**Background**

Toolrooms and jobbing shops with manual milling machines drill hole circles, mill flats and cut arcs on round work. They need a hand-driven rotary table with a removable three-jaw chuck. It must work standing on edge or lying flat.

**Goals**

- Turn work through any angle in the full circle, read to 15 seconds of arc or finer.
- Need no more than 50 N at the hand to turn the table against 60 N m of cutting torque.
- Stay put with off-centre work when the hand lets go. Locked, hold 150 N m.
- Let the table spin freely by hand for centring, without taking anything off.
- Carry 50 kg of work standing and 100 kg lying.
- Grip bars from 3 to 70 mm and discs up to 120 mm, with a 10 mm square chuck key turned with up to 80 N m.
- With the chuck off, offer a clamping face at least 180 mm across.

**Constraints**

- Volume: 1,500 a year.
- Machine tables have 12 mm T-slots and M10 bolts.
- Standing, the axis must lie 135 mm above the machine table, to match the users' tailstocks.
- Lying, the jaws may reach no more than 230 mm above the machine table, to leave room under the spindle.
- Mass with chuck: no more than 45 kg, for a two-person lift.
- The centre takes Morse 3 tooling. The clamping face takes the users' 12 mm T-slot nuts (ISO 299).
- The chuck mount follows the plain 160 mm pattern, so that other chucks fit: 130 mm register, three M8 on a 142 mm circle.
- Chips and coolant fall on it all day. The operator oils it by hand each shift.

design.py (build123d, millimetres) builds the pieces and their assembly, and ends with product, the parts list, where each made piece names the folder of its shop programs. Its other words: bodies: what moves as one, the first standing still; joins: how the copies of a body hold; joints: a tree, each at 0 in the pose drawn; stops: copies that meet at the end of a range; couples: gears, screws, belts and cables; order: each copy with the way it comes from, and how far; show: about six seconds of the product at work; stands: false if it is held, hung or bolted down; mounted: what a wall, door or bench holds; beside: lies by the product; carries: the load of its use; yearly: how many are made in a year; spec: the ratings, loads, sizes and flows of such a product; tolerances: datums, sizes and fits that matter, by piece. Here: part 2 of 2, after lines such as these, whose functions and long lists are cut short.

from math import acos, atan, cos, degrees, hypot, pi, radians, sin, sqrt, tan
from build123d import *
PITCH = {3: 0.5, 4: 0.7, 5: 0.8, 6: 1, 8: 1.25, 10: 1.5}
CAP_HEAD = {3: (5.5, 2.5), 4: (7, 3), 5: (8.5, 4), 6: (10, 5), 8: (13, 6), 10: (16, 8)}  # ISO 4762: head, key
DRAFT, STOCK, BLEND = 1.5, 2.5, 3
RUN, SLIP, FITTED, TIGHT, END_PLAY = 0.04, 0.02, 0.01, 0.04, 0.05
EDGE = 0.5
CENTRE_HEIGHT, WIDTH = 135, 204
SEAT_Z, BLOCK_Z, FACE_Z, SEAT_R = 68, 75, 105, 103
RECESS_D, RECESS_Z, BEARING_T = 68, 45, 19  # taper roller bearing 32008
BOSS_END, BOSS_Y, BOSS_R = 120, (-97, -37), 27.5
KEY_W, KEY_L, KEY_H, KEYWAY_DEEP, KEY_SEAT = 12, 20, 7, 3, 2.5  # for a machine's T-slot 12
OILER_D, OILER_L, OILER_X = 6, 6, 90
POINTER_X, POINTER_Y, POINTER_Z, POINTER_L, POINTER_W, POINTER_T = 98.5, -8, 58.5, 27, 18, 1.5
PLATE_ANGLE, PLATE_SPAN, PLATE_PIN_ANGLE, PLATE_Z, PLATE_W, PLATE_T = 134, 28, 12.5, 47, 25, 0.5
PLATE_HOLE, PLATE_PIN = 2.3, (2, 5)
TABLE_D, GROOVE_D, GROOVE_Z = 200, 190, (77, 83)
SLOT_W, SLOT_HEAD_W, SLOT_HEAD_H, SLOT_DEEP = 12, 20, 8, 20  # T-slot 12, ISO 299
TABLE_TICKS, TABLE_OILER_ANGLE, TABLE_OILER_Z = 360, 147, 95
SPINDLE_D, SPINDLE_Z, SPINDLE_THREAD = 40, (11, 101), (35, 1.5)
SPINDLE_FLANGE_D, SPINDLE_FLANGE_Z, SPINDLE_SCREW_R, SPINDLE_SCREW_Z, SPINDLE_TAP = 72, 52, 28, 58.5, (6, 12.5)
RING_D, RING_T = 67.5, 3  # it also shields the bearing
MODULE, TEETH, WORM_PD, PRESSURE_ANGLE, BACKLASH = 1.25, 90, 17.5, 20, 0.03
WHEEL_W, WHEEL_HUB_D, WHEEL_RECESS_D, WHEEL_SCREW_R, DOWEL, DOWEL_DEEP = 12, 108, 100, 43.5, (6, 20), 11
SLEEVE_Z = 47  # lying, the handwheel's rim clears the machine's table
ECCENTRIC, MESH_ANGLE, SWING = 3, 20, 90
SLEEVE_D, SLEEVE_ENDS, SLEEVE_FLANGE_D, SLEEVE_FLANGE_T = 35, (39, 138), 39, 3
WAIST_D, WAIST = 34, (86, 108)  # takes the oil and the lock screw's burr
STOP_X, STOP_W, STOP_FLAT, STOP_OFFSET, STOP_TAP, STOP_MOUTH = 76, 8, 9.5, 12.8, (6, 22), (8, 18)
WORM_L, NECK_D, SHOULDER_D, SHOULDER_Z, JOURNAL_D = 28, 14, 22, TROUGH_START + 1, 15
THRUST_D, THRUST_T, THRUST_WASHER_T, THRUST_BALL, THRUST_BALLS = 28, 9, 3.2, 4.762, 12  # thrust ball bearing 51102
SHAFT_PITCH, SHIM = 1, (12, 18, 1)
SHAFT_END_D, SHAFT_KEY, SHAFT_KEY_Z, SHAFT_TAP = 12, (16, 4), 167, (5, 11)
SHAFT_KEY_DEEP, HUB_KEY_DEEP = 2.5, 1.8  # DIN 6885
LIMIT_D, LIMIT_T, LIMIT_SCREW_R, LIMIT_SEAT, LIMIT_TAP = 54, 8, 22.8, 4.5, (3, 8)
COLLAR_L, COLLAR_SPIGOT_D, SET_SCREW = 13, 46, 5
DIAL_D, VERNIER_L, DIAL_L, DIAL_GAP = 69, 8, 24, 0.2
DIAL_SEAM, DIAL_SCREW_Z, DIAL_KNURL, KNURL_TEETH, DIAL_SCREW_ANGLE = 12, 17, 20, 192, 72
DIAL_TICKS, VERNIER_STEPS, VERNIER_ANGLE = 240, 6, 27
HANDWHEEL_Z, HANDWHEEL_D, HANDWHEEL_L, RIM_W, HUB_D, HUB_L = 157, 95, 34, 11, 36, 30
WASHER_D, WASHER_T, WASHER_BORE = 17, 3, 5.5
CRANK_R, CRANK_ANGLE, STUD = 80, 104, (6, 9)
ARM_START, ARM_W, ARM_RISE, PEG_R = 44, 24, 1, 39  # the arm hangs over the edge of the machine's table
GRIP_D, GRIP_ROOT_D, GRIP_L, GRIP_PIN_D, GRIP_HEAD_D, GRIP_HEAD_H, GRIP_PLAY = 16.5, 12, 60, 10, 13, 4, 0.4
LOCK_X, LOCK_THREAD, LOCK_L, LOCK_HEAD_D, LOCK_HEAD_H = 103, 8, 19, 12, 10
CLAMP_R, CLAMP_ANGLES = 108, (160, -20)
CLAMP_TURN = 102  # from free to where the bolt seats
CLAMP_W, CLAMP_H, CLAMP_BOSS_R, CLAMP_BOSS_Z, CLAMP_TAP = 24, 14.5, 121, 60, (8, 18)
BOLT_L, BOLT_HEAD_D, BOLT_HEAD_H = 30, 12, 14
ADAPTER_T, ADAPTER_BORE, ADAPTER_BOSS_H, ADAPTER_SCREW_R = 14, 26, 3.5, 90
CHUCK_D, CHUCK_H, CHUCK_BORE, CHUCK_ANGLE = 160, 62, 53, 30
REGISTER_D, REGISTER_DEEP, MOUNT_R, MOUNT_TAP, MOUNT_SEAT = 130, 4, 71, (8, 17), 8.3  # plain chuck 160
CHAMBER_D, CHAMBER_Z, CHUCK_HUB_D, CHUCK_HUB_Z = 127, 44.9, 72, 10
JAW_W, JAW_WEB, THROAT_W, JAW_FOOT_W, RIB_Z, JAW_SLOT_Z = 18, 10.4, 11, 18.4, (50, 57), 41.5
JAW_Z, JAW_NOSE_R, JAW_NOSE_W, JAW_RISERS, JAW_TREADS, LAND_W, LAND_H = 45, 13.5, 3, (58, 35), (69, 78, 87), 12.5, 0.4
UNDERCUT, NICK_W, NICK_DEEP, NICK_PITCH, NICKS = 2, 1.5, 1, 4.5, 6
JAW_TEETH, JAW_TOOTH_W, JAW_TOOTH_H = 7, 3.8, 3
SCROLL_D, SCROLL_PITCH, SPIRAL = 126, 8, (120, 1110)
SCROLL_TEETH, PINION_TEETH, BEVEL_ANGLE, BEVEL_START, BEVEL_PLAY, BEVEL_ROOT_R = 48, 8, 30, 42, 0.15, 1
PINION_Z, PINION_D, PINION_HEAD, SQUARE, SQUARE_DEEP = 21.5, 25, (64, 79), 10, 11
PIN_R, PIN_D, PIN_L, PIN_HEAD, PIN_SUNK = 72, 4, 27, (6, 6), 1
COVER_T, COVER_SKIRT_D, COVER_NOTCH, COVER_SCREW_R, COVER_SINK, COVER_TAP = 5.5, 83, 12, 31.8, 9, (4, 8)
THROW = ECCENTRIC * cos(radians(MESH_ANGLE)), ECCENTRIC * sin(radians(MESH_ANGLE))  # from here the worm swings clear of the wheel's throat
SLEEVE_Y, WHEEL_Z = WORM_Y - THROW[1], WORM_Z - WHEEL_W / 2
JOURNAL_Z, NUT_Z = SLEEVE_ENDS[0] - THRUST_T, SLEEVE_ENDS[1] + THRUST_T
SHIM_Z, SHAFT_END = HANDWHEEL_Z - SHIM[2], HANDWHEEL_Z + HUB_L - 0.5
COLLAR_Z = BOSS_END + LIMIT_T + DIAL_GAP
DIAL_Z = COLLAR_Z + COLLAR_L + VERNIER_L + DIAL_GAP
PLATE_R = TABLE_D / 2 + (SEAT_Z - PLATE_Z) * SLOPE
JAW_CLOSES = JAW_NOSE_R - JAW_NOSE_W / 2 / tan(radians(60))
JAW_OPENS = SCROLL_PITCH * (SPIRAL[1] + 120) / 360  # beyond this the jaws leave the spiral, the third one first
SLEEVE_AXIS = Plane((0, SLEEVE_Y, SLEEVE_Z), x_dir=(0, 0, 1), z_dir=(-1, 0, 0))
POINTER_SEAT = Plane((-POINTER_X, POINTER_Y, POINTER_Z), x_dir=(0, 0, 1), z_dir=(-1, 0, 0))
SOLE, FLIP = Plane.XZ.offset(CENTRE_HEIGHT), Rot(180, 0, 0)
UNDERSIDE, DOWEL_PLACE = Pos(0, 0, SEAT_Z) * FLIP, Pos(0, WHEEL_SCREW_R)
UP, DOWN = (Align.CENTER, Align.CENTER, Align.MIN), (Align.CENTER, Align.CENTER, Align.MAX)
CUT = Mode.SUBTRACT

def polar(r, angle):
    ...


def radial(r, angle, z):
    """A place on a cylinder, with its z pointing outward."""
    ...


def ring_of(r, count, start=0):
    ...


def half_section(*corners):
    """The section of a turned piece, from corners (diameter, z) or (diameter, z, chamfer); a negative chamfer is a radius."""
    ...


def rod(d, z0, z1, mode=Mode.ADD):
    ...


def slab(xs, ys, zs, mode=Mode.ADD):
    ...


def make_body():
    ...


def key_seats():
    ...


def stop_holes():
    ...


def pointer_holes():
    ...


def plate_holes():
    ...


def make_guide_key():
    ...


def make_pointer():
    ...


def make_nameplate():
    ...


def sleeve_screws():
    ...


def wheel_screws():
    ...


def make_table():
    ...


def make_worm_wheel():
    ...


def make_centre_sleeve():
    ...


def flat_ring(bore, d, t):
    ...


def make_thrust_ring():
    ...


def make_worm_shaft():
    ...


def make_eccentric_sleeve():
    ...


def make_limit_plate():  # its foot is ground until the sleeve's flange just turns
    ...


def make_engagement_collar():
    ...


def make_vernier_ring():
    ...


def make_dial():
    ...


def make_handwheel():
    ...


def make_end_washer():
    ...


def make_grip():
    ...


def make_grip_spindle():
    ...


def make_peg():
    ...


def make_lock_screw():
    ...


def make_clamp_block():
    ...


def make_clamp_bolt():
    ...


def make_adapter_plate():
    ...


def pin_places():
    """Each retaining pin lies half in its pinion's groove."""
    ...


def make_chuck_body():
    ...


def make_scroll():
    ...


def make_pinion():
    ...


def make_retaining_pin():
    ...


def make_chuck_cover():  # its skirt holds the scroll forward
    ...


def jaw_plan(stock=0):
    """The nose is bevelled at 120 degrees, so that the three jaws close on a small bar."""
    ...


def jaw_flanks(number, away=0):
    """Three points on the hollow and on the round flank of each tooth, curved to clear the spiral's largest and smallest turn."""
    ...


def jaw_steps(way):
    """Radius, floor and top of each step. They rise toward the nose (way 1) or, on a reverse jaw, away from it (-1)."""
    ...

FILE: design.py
def nick_heights(way):
    return [z for k in range(NICKS) if (z := JAW_TREADS[-1] - NICK_PITCH * (k + 1)) < JAW_TREADS[::way][-1]]


def make_jaw(number, way=1):
    low_end, high_end = (CHUCK_D + 2, 0)[::way]
    corners = [(high_end, JAW_TREADS[-1]), (high_end, JAW_Z), (low_end, JAW_Z), (low_end, JAW_TREADS[0])]
    for r, floor, top in jaw_steps(way):
        land, relief = 2 * (r + way * LAND_W), 2 * (r - way * UNDERCUT)
        corners += [(land, floor - LAND_H), (land, floor), (relief, floor), (relief, floor + NICK_W), (2 * r, floor + NICK_W), (2 * r, top)]
    with BuildPart() as jaw:
        revolve(Rot(0, 0, -90) * half_section(*corners), Axis.Z, 180)
        with BuildSketch(Plane.XY.offset(JAW_Z)):
            for hollow, bulge in jaw_flanks(number):
                with BuildLine():
                    ThreePointArc(*hollow)
                    ThreePointArc(*bulge)
                    Line(hollow[0], bulge[0])
                    Line(hollow[2], bulge[2])
                make_face()
        extrude(amount=JAW_TOOTH_H, dir=(0, 0, -1))
        extrude(jaw_plan(), JAW_TREADS[-1], dir=(0, 0, 1), mode=Mode.INTERSECT)
        for ys in ((-JAW_W, -JAW_WEB / 2), (JAW_WEB / 2, JAW_W)):
            slab((0, CHUCK_D), ys, (RIB_Z[0] - RUN / 2, RIB_Z[1] + RUN / 2), CUT)
        for z in nick_heights(way):
            slab((0, JAW_NOSE_R + NICK_DEEP), (-JAW_W, JAW_W), (z, z + NICK_W), CUT)
    return jaw.part


# Bought parts
def hex_socket(across, top):
    with BuildSketch(Plane.XY.offset(top)) as socket:
        RegularPolygon(across / 2, 6, major_radius=False)
    extrude(socket.sketch, -0.7 * across, mode=CUT)


def make_cap_screw(d, length):
    head, key = CAP_HEAD[d]
    with BuildPart() as screw:
        revolve(half_section((0, -length), (d, -length, d / 10), (d, 0), (head, 0), (head, d, d / 10), (0, d)), Axis.Z)
        hex_socket(key, d)
    return screw.part


def make_set_screw(d, length):
    with BuildPart() as screw:
        revolve(half_section((0, -length), (d, -length, 0.6), (d, 0), (0, 0)), Axis.Z)
        hex_socket(d / 2, 0)
    return screw.part


def make_cover_screw():
    with BuildPart() as screw:
        revolve(half_section((0, -12), (4, -12, 0.4), (4, -2.48), (8.96, 0), (0, 0)), Axis.Z)
        hex_socket(2.5, 0)
    return screw.part


def make_slotted_nut(d, outside, width, slots, slot):  # without its locking insert or screws
    with BuildPart() as nut:
        revolve(half_section((d, 0), (outside, 0, 2), (outside, width), (d, width)), Axis.Z)
        with PolarLocations(outside / 2, slots, 60):
            Box(2 * slot[1], slot[0], width, align=UP, mode=CUT)
    return nut.part


def make_t_nut():  # DIN 508, M10 for T-slot 12
    with BuildPart() as nut:
        Box(18, 18, 7, align=DOWN)
        Box(18, 11.6, 7, align=UP)
        Hole(10 / 2)
    return nut.part


def make_parallel_key():
    with BuildPart() as key:
        with BuildSketch():
            SlotOverall(*SHAFT_KEY)
        extrude(amount=SHAFT_KEY[1])
    return key.part


def make_oiler():
    with BuildPart() as oiler:
        revolve(half_section((0, -OILER_L), (OILER_D + TIGHT, -OILER_L, EDGE), (OILER_D + TIGHT, 0, 0.3), (3, 0), (3, -1.5), (0, -1.5)), Axis.Z)
        with Locations((0, 0, -1.6)):
            Sphere(1.4)
    return oiler.part


def make_drive_pin():  # without the three ridges by which it grips
    d, length = PLATE_PIN
    with BuildPart() as pin:
        revolve(half_section((0, -length), (d, -length, 0.3), (d, 0), (3.5, 0), (3.5, 1.2, -1.1), (0, 1.2)), Axis.Z)
    return pin.part


def make_dowel(d, length):
    with BuildPart() as pin:
        rod(d, 0, length)
        chamfer(pin.edges().filter_by(GeomType.CIRCLE), d / 10)
    return pin.part


def make_bearing_cup():
    with BuildPart() as cup:
        revolve(half_section((56.4, 0), (RECESS_D, 0, -1), (RECESS_D, 14.5), (63.65, 14.5)), Axis.Z)
    return cup.part


def make_bearing_cone():  # its rollers and cage are drawn as one ring
    with BuildPart() as cone:
        revolve(half_section((SPINDLE_D, 0), (46.5, 0), (46.5, 2.5), (56.88, 1), (63.38, 14), (54.5, 15.5), (54.5, BEARING_T), (SPINDLE_D, BEARING_T, -1)), Axis.Z)
    return cone.part


def make_thrust_washer(bore, d):
    with BuildPart() as washer:
        add(flat_ring(bore, d, THRUST_WASHER_T))
        fillet(washer.edges().group_by(Axis.Z)[0], 0.3)
        with Locations((0, 0, THRUST_T / 2 + 0.02 * THRUST_BALL)):
            Torus((JOURNAL_D + THRUST_D) / 4, 0.52 * THRUST_BALL, mode=CUT)
    return washer.part


def make_thrust_balls():
    circle_d, cage_w, cage_t = (JOURNAL_D + THRUST_D) / 2, 1.16 * THRUST_BALL, 0.35 * THRUST_BALL
    with BuildPart() as balls:
        add(Pos(0, 0, -cage_t / 2) * flat_ring(circle_d - cage_w, circle_d + cage_w, cage_t))
        with PolarLocations(circle_d / 2, THRUST_BALLS):
            Sphere(THRUST_BALL / 2)
    return balls.part


# Places
STAND = Pos(0, 0, CENTRE_HEIGHT) * Rot(90, 0, 0)
SLEEVE = STAND * SLEEVE_AXIS.location
WORM = SLEEVE * Pos(*THROW)
COLLAR = SLEEVE * Pos(0, 0, COLLAR_Z) * Rot(0, 0, MESH_ANGLE)
THRUSTS = WORM * Pos(0, 0, SLEEVE_ENDS[0]) * FLIP, WORM * Pos(0, 0, SLEEVE_ENDS[1])
BEARING = STAND * Pos(0, 0, RECESS_Z) * FLIP
CRANK = WORM * Rot(0, 0, CRANK_ANGLE)
RIM = CRANK * Pos(0, 0, HANDWHEEL_Z + HANDWHEEL_L + ARM_RISE)
VERNIER = WORM * Pos(0, 0, COLLAR_Z + COLLAR_L) * Rot(0, 0, VERNIER_ANGLE)
STOPS = [STAND * Pos(0, 0, SLEEVE_Z - STOP_FLAT) * p for p in stop_holes()]
LOCK = STAND * Pos(-LOCK_X, SLEEVE_Y, SLEEVE_Z + WAIST_D / 2 + LOCK_L)
BOLTS = [STAND * Rot(0, 0, a) * Pos(CLAMP_R, 0, SEAT_Z + CLAMP_H + PITCH[8] * CLAMP_TURN / 360) for a in CLAMP_ANGLES]
PLATE = STAND * Rot(0, 0, PLATE_ANGLE) * Pos(0, 0, PLATE_Z)
CHUCK = STAND * Pos(0, 0, FACE_Z + ADAPTER_T) * Rot(0, 0, CHUCK_ANGLE)
PINIONS = [CHUCK * radial(0, 60 + 120 * k, PINION_Z) for k in range(3)]
JAWS = [CHUCK * Rot(0, 0, 120 * k) for k in range(3)]
SPARES = [Pos(55 * k + 30, 10, (JAW_W - RUN) / 2) * Rot(0, 0, 90) * Rot(-90, 0, 0) for k in range(3)]

if __name__ == "__main__":
    assembly = Compound(children=[
        STAND * make_body(),  # Body-1
        *[STAND * p * make_guide_key() for p in key_seats()],  # Guide key
        *[STAND * p * Pos(0, 0, KEY_SEAT) * make_cap_screw(4, 10) for p in key_seats()],  # Key screw
        STAND * POINTER_SEAT.location * make_pointer(),  # Pointer-1
        *[STAND * p * Pos(0, 0, POINTER_T) * make_cap_screw(3, 6) for p in pointer_holes()],  # Pointer screw
        PLATE * Pos(PLATE_R, 0) * Rot(0, -DRAFT, 0) * Pos(-PLATE_R, 0) * make_nameplate(),  # Nameplate-1
        *[PLATE * p * make_drive_pin() for p in plate_holes()],  # Drive pin
        *[STAND * p * make_oiler() for p in (Pos(-OILER_X, SLEEVE_Y, BLOCK_Z), radial(TABLE_D / 2, TABLE_OILER_ANGLE, TABLE_OILER_Z))],  # Oiler
        STAND * make_table(),  # Table-1
        STAND * make_centre_sleeve(),  # Centre sleeve-1
        *[STAND * Pos(0, 0, SPINDLE_SCREW_Z) * p * FLIP * make_cap_screw(6, 20) for p in sleeve_screws()],  # Sleeve screw
        STAND * make_worm_wheel(),  # Worm wheel-1
        *[STAND * Pos(0, 0, SPINDLE_SCREW_Z) * p * FLIP * make_cap_screw(6, 20) for p in wheel_screws()],  # Wheel screw
        STAND * DOWEL_PLACE * Pos(0, 0, SEAT_Z - DOWEL[1] / 2) * make_dowel(*DOWEL),  # Wheel dowel-1
        BEARING * make_bearing_cup(),  # Spindle bearing outer ring-1
        BEARING * make_bearing_cone(),  # Spindle bearing inner ring-1
        BEARING * Pos(0, 0, BEARING_T) * make_thrust_ring(),  # Thrust ring-1
        BEARING * Pos(0, 0, BEARING_T + RING_T) * make_slotted_nut(35, 53, 11, 4, (5, 2.5)),  # Spindle nut-1
        *[STAND * Rot(0, 0, a) * Pos(CLAMP_R, 0, SEAT_Z) * make_clamp_block() for a in CLAMP_ANGLES],  # Clamp block
        *[p * make_clamp_bolt() for p in BOLTS],  # Clamp bolt
        SLEEVE * make_eccentric_sleeve(),  # Eccentric sleeve-1
        CRANK * make_worm_shaft(),  # Worm shaft-1
        *[p * make_thrust_washer(JOURNAL_D + 1, THRUST_D) for p in THRUSTS],  # Thrust bearing housing washer
        *[p * Pos(0, 0, THRUST_T / 2) * make_thrust_balls() for p in THRUSTS],  # Thrust bearing balls
        *[p * Pos(0, 0, THRUST_T) * FLIP * make_thrust_washer(JOURNAL_D, THRUST_D - 0.2) for p in THRUSTS],  # Thrust bearing shaft washer
        WORM * Pos(0, 0, NUT_Z) * make_slotted_nut(15, 25, 8, 3, (3, 2)),  # Shaft nut-1
        WORM * Pos(0, 0, SHIM_Z) * flat_ring(*SHIM),  # Shim ring-1
        SLEEVE * Pos(0, 0, BOSS_END) * make_limit_plate(),  # Limit plate-1
        *[SLEEVE * Pos(0, 0, BOSS_END + LIMIT_SEAT) * p * make_cap_screw(3, 10) for p in ring_of(LIMIT_SCREW_R, 4, 45)],  # Limit screw
        *[p * Pos(0, 0, 10) * make_set_screw(6, 10) for p in STOPS],  # Stop screw
        *[p * Pos(0, 0, 16) * make_set_screw(6, 6) for p in STOPS],  # Locking screw
        LOCK * make_lock_screw(),  # Lock screw-1
        COLLAR * make_engagement_collar(),  # Engagement collar-1
        COLLAR * radial((SLEEVE_D - SLIP) / 2 + 8, 180, COLLAR_L / 2) * make_set_screw(5, 8),  # Set screw-1
        VERNIER * make_vernier_ring(),  # Vernier ring-1
        VERNIER * radial((COLLAR_SPIGOT_D - RUN) / 2 + 8, 180, VERNIER_L / 2) * make_set_screw(5, 8),  # Set screw-2
        WORM * Pos(0, 0, DIAL_Z) * make_dial(),  # Dial-1
        WORM * radial((HUB_D - RUN) / 2 + 16, DIAL_SCREW_ANGLE, DIAL_Z + DIAL_SCREW_Z) * make_set_screw(5, 16),  # Dial screw-1
        CRANK * radial(SHAFT_END_D / 2 - SHAFT_KEY_DEEP, 0, SHAFT_KEY_Z) * make_parallel_key(),  # Parallel key-1
        CRANK * Pos(0, 0, HANDWHEEL_Z) * make_handwheel(),  # Handwheel-1
        CRANK * Pos(0, 0, HANDWHEEL_Z + HUB_L) * make_end_washer(),  # End washer-1
        CRANK * Pos(0, 0, HANDWHEEL_Z + HUB_L + WASHER_T) * make_cap_screw(5, 12),  # End screw-1
        RIM * Pos(CRANK_R, 0) * make_grip_spindle(),  # Grip spindle-1
        RIM * Pos(CRANK_R, 0, END_PLAY) * make_grip(),  # Grip-1
        RIM * Pos(-PEG_R, 0, -ARM_RISE) * make_peg(),  # Peg-1
        *[STAND * Pos(0, 0, FACE_Z - SLOT_DEEP + SLOT_HEAD_H) * p * make_t_nut() for p in ring_of(ADAPTER_SCREW_R, 3)],  # T-nut
        STAND * Pos(0, 0, FACE_Z) * make_adapter_plate(),  # Adapter plate-1
        *[STAND * Pos(0, 0, FACE_Z + ADAPTER_T) * p * make_cap_screw(10, 30) for p in ring_of(ADAPTER_SCREW_R, 3)],  # Adapter screw
        CHUCK * make_chuck_body(),  # Chuck body-1
        *[CHUCK * Pos(0, 0, MOUNT_SEAT - ADAPTER_T) * p * FLIP * make_cap_screw(8, 20) for p in ring_of(MOUNT_R, 3)],  # Chuck screw
        JAWS[0] * make_jaw(1),  # First jaw-1
        JAWS[1] * make_jaw(2),  # Second jaw-1
        JAWS[2] * make_jaw(3),  # Third jaw-1
        CHUCK * make_scroll(),  # Scroll-1
        *[p * make_pinion() for p in PINIONS],  # Pinion
        *[CHUCK * Pos(0, 0, PIN_SUNK) * p * make_retaining_pin() for p in pin_places()],  # Retaining pin
        CHUCK * make_chuck_cover(),  # Chuck cover-1
        *[CHUCK * Pos(0, 0, CHUCK_HUB_Z - COVER_T) * p * FLIP * make_cover_screw() for p in ring_of(COVER_SCREW_R, 3)],  # Cover screw
        SPARES[0] * make_jaw(1, -1),  # First reverse jaw-1
        SPARES[1] * make_jaw(2, -1),  # Second reverse jaw-1
        SPARES[2] * make_jaw(3, -1),  # Third reverse jaw-1
    ])


def copies(name, count):
    return [f"{name}-{k + 1}" for k in range(count)]


def thrust_bearing(k):
    return [f"Thrust bearing {part}-{k}" for part in THRUST_PARTS]


def made(name, material, finish, *threads):
    return name, {"folder": name.lower().replace(" ", "_"), "material": material, "finish": finish, "threads": list(threads)}


def thread(male, d, start, end, pitch=None):
    return {"male": male, "d": d, "pitch": pitch or PITCH[d], "from": start, "to": end}


def studded(d, length):
    return thread(True, d, (0, 0, -length), (0, 0, -2 * PITCH[d]))


def joint(name, kind, on, moves, place, way=1, **more):
    return {"name": name, "type": kind, "on": on, "moves": moves, "at": place.position, "axis": place.z_axis.direction * way, **more}


def put(names, way, travel, **more):
    way = way.z_axis.direction if isinstance(way, Location) else way
    return {"put": [names] if isinstance(names, str) else names, "from": way, "travel": travel, **more}


IRON, DUCTILE, BEARING_STEEL = "cast iron", "ductile iron GJS-600", "bearing steel 100Cr6"
C45, FREE_CUTTING, CASE_STEEL = "steel C45", "free-cutting steel 11SMnPb30", "case-hardening steel 20MnCr5"
BLACK, SATIN, BRIGHT = "blackened steel", "satin chrome", "bright steel"
FRONT, BACK, LEFT = (0, -1, 0), (0, 1, 0), (-1, 0, 0)
JAW_NAMES = "First jaw", "Second jaw", "Third jaw"
REVERSE_NAMES = "First reverse jaw", "Second reverse jaw", "Third reverse jaw"
THRUST_PARTS = {"housing washer": 9, "balls": 6, "shaft washer": 9}  # grams
KEY_PER_MM = 360 / SCROLL_PITCH * SCROLL_TEETH / PINION_TEETH

product = {
    "name": "Horizontal/vertical rotary table with three-jaw chuck",
    "yearly": 1500,
    "pieces": dict([
        # the body's machined faces are masked and stay bare
        made("Body", IRON, "black paint", thread(False, LOCK_THREAD, (-LOCK_X, SLEEVE_Y, BLOCK_Z), (-LOCK_X, SLEEVE_Y, SLEEVE_Z + SLEEVE_D / 2)),
             *[thread(False, CLAMP_TAP[0], (*polar(CLAMP_R, a), SEAT_Z), (*polar(CLAMP_R, a), SEAT_Z - CLAMP_TAP[1])) for a in CLAMP_ANGLES]),
        made("Guide key", C45, BLACK),
        made("Pointer", "stainless steel 304", "stainless steel"),
        made("Nameplate", "aluminium 1050-H14", "aluminium"),
        made("Table", "cast iron GJL-300", BRIGHT),
        made("Worm wheel", DUCTILE, BRIGHT),
        made("Centre sleeve", CASE_STEEL, BRIGHT),
        made("Thrust ring", C45, BRIGHT),
        made("Clamp block", C45, SATIN),
        made("Clamp bolt", "alloy steel 42CrMo4", BLACK, studded(CLAMP_TAP[0], BOLT_L)),
        made("Eccentric sleeve", IRON, BRIGHT),
        made("Worm shaft", "alloy steel 42CrMo4", BRIGHT),
        made("Limit plate", FREE_CUTTING, SATIN),
        made("Lock screw", FREE_CUTTING, BLACK, studded(LOCK_THREAD, LOCK_L)),
        made("Engagement collar", FREE_CUTTING, BLACK),
        made("Vernier ring", FREE_CUTTING, SATIN),
        made("Dial", FREE_CUTTING, SATIN),
        made("Handwheel", IRON, "chrome", *[thread(False, STUD[0], (x, 0, z), (x, 0, z - RIM_W))
                                            for x, z in ((-PEG_R, HANDWHEEL_L), (CRANK_R, HANDWHEEL_L + ARM_RISE))]),
        made("End washer", FREE_CUTTING, BLACK),
        made("Grip spindle", FREE_CUTTING, SATIN, studded(*STUD)),
        made("Grip", FREE_CUTTING, SATIN),
        made("Peg", FREE_CUTTING, SATIN, studded(*STUD)),
        made("Adapter plate", IRON, BRIGHT),
        made("Chuck body", DUCTILE, BRIGHT, *[thread(False, PIN_HEAD[0], p.position, p.position + (0, 0, PIN_HEAD[1] + 3)) for p in pin_places()]),
        *[made(name, CASE_STEEL, BRIGHT) for name in JAW_NAMES + REVERSE_NAMES],
        made("Scroll", CASE_STEEL, BRIGHT),
        made("Pinion", CASE_STEEL, BRIGHT),
        made("Retaining pin", C45, BLACK, thread(True, PIN_HEAD[0], (0, 0, -PIN_HEAD[1]), (0, 0, 0))),
        made("Chuck cover", IRON, "cast iron"),
    ]) | {
        "Key screw": {"bought": "ISO4762 M4x10", "finish": BLACK},
        "Pointer screw": {"bought": "ISO4762 M3x6", "finish": BLACK},
        "Sleeve screw": {"bought": "ISO4762 M6x20", "finish": BLACK},
        "Wheel screw": {"bought": "ISO4762 M6x20", "finish": BLACK},
        "Limit screw": {"bought": "ISO4762 M3x10", "finish": BLACK},
        "End screw": {"bought": "ISO4762 M5x12", "finish": BLACK},
        "Adapter screw": {"bought": "ISO4762 M10x30", "finish": BLACK},
        "Chuck screw": {"bought": "ISO4762 M8x20", "finish": BLACK},
        "Cover screw": {"bought": "ISO10642 M4x12", "finish": BLACK},
        "Stop screw": {"bought": "ISO4026 M6x10", "finish": BLACK},
        "Locking screw": {"bought": "ISO4026 M6x6", "finish": BLACK},
        "Set screw": {"bought": "ISO4026 M5x8", "finish": BLACK},
        "Dial screw": {"bought": "ISO4026 M5x16", "finish": BLACK},
        "Wheel dowel": {"bought": "hardened dowel pin 6 m6 x 20, steel, ISO 8734", "material": BEARING_STEEL, "finish": BRIGHT, "grams": 4.4},
        **{f"Spindle bearing {part} ring": {"bought": "taper roller bearing 32008, 40 x 68 x 19", "material": BEARING_STEEL, "finish": BRIGHT, "grams": grams}
           for part, grams in (("outer", 89), ("inner", 181))},
        **{f"Thrust bearing {part}": {"bought": "thrust ball bearing 51102, 15 x 28 x 9", "material": BEARING_STEEL, "finish": BRIGHT, "grams": grams}
           for part, grams in THRUST_PARTS.items()},
        "Shim ring": {"bought": "shim ring 12 x 18 x 1, steel, DIN 988", "material": "steel", "finish": BRIGHT, "grams": 1.1},
        "Drive pin": {"bought": "grooved pin 2 x 5, round head, steel, ISO 8746", "material": "mild steel", "finish": "copper", "grams": 0.2},
        "Oiler": {"bought": "press-in ball oiler 6 x 6, DIN 3410 F", "material": "brass", "finish": "brass", "grams": 1},
        "Parallel key": {"bought": "parallel key DIN6885 A 4 x 4 x 16, steel C45", "material": C45, "finish": "bright steel", "grams": 1.9},
        "Spindle nut": {"bought": "self-locking slotted nut GUK M35 x 1.5, 53 x 11, nylon insert", "material": "steel", "finish": "zinc steel", "grams": 85,
                        "threads": [thread(False, 35, (0, 0, 0), (0, 0, 11), 1.5)]},
        "Shaft nut": {"bought": "precision lock nut M15 x 1, 25 x 8, radial screws", "material": "alloy steel 42CrMo4", "finish": BLACK, "grams": 17,
                      "threads": [thread(False, 15, (0, 0, 0), (0, 0, 8), 1)]},
        "T-nut": {"bought": "T-slot nut DIN 508 M10 x 12", "material": "steel", "finish": BLACK, "grams": 22,
                  "threads": [thread(False, 10, (0, 0, 7), (0, 0, -7))]},
    },
    "bodies": {
        "frame": ["Body-1"],  # with the clamp blocks, which rock a few hundredths on their heels
        "eccentric": ["Eccentric sleeve-1", "Engagement collar-1", "Set screw-1", *copies("Thrust bearing housing washer", 2)],
        **{f"cage {k}": [f"Thrust bearing balls-{k}"] for k in (1, 2)},
        "vernier": ["Vernier ring-1", "Set screw-2"],
        "worm": ["Worm shaft-1", *copies("Thrust bearing shaft washer", 2), "Shaft nut-1", "Shim ring-1", "Parallel key-1", "Handwheel-1",
                 "End washer-1", "End screw-1", "Grip spindle-1", "Peg-1"],
        "dial": ["Dial-1", "Dial screw-1"],
        "grip": ["Grip-1"],
        "lock": ["Lock screw-1"],
        **{f"clamp {k}": [f"Clamp bolt-{k}"] for k in (1, 2)},
        "table": ["Table-1", "Oiler-2", "Centre sleeve-1", *copies("Sleeve screw", 4), "Worm wheel-1", *copies("Wheel screw", 4), "Wheel dowel-1",
                  "Spindle bearing inner ring-1", "Thrust ring-1", "Spindle nut-1", *copies("T-nut", 3),
                  "Adapter plate-1", *copies("Adapter screw", 3), "Chuck body-1", *copies("Chuck screw", 3), *copies("Retaining pin", 3),
                  "Chuck cover-1", *copies("Cover screw", 3)],
        "scroll": ["Scroll-1"],
        **{f"pinion {k}": [f"Pinion-{k}"] for k in (1, 2, 3)},
        **{name.lower(): [f"{name}-1"] for name in JAW_NAMES},
    },
    "joins": [["Oiler-1", "Body-1", "press"], ["Oiler-2", "Table-1", "press"],
              ["Wheel dowel-1", "Table-1", "press"], ["Wheel dowel-1", "Worm wheel-1", "press"], ["Spindle bearing outer ring-1", "Body-1", "press"],
              *[[pin, "Body-1", "press"] for pin in copies("Drive pin", 2)]],
    "joints": [
        joint("lock", "screw", "frame", "lock", LOCK, pitch=PITCH[LOCK_THREAD], range=[0, 360 * LOCK_L / PITCH[LOCK_THREAD]], comes_out=True),
        joint("disengage", "hinge", "frame", "eccentric", SLEEVE * Pos(0, 0, OILER_X), -1, range=[0, SWING], after={"lock": 180},
              holds_by=["Lock screw-1", "Eccentric sleeve-1"]),
        joint("crank", "hinge", "eccentric", "worm", WORM * Pos(0, 0, OILER_X), -1),
        *[joint(f"cage {k}", "hinge", "eccentric", f"cage {k}", p * Pos(0, 0, THRUST_T / 2)) for k, p in enumerate(THRUSTS, 1)],
        joint("zero vernier", "hinge", "eccentric", "vernier", VERNIER * Pos(0, 0, VERNIER_L / 2), holds_by=["Set screw-2", "Engagement collar-1"]),
        joint("zero dial", "hinge", "worm", "dial", WORM * Pos(0, 0, DIAL_Z + DIAL_SCREW_Z), holds_by=["Dial screw-1", "Handwheel-1"]),
        joint("grip", "hinge", "worm", "grip", RIM * Pos(CRANK_R, 0, GRIP_L / 2)),
        # the self-locking worm holds the table, and both clamps do once tightened
        joint("table", "hinge", "frame", "table", STAND * Pos(0, 0, RECESS_Z - BEARING_T / 2), -1, holds_by=["Clamp block-1", "Table-1"]),
        *[joint(f"clamp {k}", "screw", "frame", f"clamp {k}", p, pitch=PITCH[8], range=[-CLAMP_TURN, 360 * BOLT_L / PITCH[8]], comes_out=True)
          for k, p in enumerate(BOLTS, 1)],
        joint("chuck key", "hinge", "table", "pinion 1", PINIONS[0] * Pos(0, 0, PIN_R), -1, range=[-JAW_OPENS * KEY_PER_MM, JAW_CLOSES * KEY_PER_MM]),
        *[joint(f"pinion {k}", "hinge", "table", f"pinion {k}", PINIONS[k - 1] * Pos(0, 0, PIN_R), -1) for k in (2, 3)],
        joint("scroll", "hinge", "table", "scroll", CHUCK * Pos(0, 0, JAW_SLOT_Z)),
        *[joint(name.lower(), "slide", "table", name.lower(), p * radial(BEVEL_START, 0, RIB_Z[0]), range=[-JAW_CLOSES, JAW_OPENS], comes_out=True)
          for name, p in zip(JAW_NAMES, JAWS)],
    ],
    "stops": [
        {"joint": "lock", "at": 0, "between": ["Lock screw-1", "Eccentric sleeve-1"]},
        *[{"joint": "disengage", "at": a, "between": ["Eccentric sleeve-1", f"Stop screw-{k}"]} for k, a in ((1, 0), (2, SWING))],
        *[{"joint": f"clamp {k}", "at": -CLAMP_TURN, "between": [f"Clamp bolt-{k}", f"Clamp block-{k}"]} for k in (1, 2)],
        {"joint": "chuck key", "at": JAW_CLOSES * KEY_PER_MM, "between": ["First jaw-1", "Second jaw-1"]},
    ],
    "couples": [
        {"follows": "table", "drive": "crank", "ratio": 1 / TEETH, "between": ["Worm wheel-1", "Worm shaft-1"]},  # free when swung out
        {"follows": "scroll", "drive": "chuck key", "ratio": PINION_TEETH / SCROLL_TEETH, "between": ["Scroll-1", "Pinion-1"]},
        *[{"follows": f"pinion {k}", "drive": "scroll", "ratio": SCROLL_TEETH / PINION_TEETH, "between": [f"Pinion-{k}", "Scroll-1"]} for k in (2, 3)],
        *[{"follows": name.lower(), "drive": "scroll", "ratio": -SCROLL_PITCH / 360, "between": [f"{name}-1", "Scroll-1"]} for name in JAW_NAMES],
    ],
    "order": [
        {"put": ["Body-1"]},
        put("Oiler-1", FRONT, 20), put(["Spindle bearing outer ring-1", "Spindle bearing inner ring-1"], BACK, 50),
        {"group": "table", "steps": [
            {"put": ["Table-1"]}, put("Oiler-2", STAND * radial(0, TABLE_OILER_ANGLE, 0), 20),
            *[put(f"T-nut-{k + 1}", STAND * radial(0, 120 * k, 0), 25) for k in range(3)],
            put("Centre sleeve-1", BACK, 70), put(copies("Sleeve screw", 4), BACK, 70),
            put("Worm wheel-1", BACK, 70), put(copies("Wheel screw", 4), BACK, 70), put("Wheel dowel-1", BACK, 70)]},
        put("@table", FRONT, 95), put("Thrust ring-1", BACK, 30), put("Spindle nut-1", BACK, 30),
        {"group": "worm", "steps": [
            {"put": ["Worm shaft-1"]}, put(thrust_bearing(1), LEFT, 165), put("Eccentric sleeve-1", LEFT, 155),
            put(thrust_bearing(2), LEFT, 55), put("Shaft nut-1", LEFT, 50)]},
        put("@worm", LEFT, 145, turn={"at": SLEEVE.position, "axis": (1, 0, 0), "angle": SWING}),
        put("Limit plate-1", LEFT, 70), put(copies("Limit screw", 4), LEFT, 30),
        put(copies("Stop screw", 2), BACK, 25), put(copies("Locking screw", 2), BACK, 20),
        put("Lock screw-1", FRONT, 30),
        put("Engagement collar-1", LEFT, 65), put("Set screw-1", COLLAR * radial(0, 180, 0), 20),
        put("Vernier ring-1", LEFT, 55), put("Set screw-2", VERNIER * radial(0, 180, 0), 20),
        put("Shim ring-1", LEFT, 40), put("Parallel key-1", CRANK * radial(0, 0, 0), 40),

        {"group": "handwheel", "steps": [
            {"put": ["Handwheel-1"]}, put("Dial-1", (1, 0, 0), 30), put("Dial screw-1", WORM * radial(0, DIAL_SCREW_ANGLE, 0), 25),
            put("Peg-1", LEFT, 20), put("Grip-1", LEFT, 20), put("Grip spindle-1", LEFT, 80)]},
        put("@handwheel", LEFT, 45), put("End washer-1", LEFT, 20), put("End screw-1", LEFT, 25),
        put("Pointer-1", LEFT, 20), put(copies("Pointer screw", 2), LEFT, 20),
        put("Nameplate-1", PLATE * radial(0, 0, 0), 20),
        *[put(f"Drive pin-{k}", PLATE * p, 15) for k, p in enumerate(plate_holes(), 1)],
        *[put(f"Clamp block-{k}", STAND * radial(0, a, 0), 30) for k, a in enumerate(CLAMP_ANGLES, 1)],
        put(copies("Clamp bolt", 2), FRONT, 50),
        put(copies("Guide key", 2), BACK, 15), put(copies("Key screw", 2), BACK, 20),
        {"group": "chuck", "steps": [
            {"put": ["Chuck body-1"]},
            *[put(f"{name}-1", p * radial(0, 0, 0), 75) for name, p in zip(JAW_NAMES, JAWS)],  # the scroll winds them in last
            put("Scroll-1", BACK, 50),
            *[put(f"Pinion-{k}", p, 60) for k, p in enumerate(PINIONS, 1)],
            put(copies("Retaining pin", 3), BACK, 35), put("Chuck cover-1", BACK, 35), put(copies("Cover screw", 3), BACK, 25),
            put("Adapter plate-1", BACK, 20), put(copies("Chuck screw", 3), BACK, 35)]},
        put("@chuck", FRONT, 30), put(copies("Adapter screw", 3), FRONT, 100),
        put([f"{name}-1" for name in REVERSE_NAMES], (0, 0, 1), 30),
    ],
    "show": [
        {"move": {"chuck key": -8 * KEY_PER_MM}, "seconds": 1},
        {"move": {"chuck key": 8 * KEY_PER_MM}, "seconds": 1.5},
        {"move": {"crank": 30 * TEETH}, "seconds": 3.5, "steady": True},
        {"move": {f"clamp {k}": -CLAMP_TURN for k in (1, 2)}, "seconds": 0.7},
    ],
    "tolerances": {"together": [["Worm wheel", "Table"]]},
    "mounted": ["Body-1"],
    "stands": False,
    "beside": [f"{name}-1" for name in REVERSE_NAMES],
    "carries": [{"on": ["Chuck body-1"], "newtons": 500}, {"on": ["Chuck body-1"], "newtons": 1000, "way": BACK}],  # standing, lying
    "spec": {
        "size": [372, 296, 265],
        "grams": 37500,
        "mates": [["Centre sleeve-1", "MT3 socket", (0, -SPINDLE_Z[1], CENTRE_HEIGHT), FRONT], ["Table-1", "T-slot 12"],
                  ["Chuck body-1", "plain chuck 160"], ["Adapter plate-1", "back plate 160"]],
        "work": [{"drive": "crank", "by": "hand", "out": "table", "travel": 4, "newtons": 60000}],
        "loads": [{"joint": "table", "newton_metres": 60}, {"joint": "chuck key", "newton_metres": 80}],
    },
}
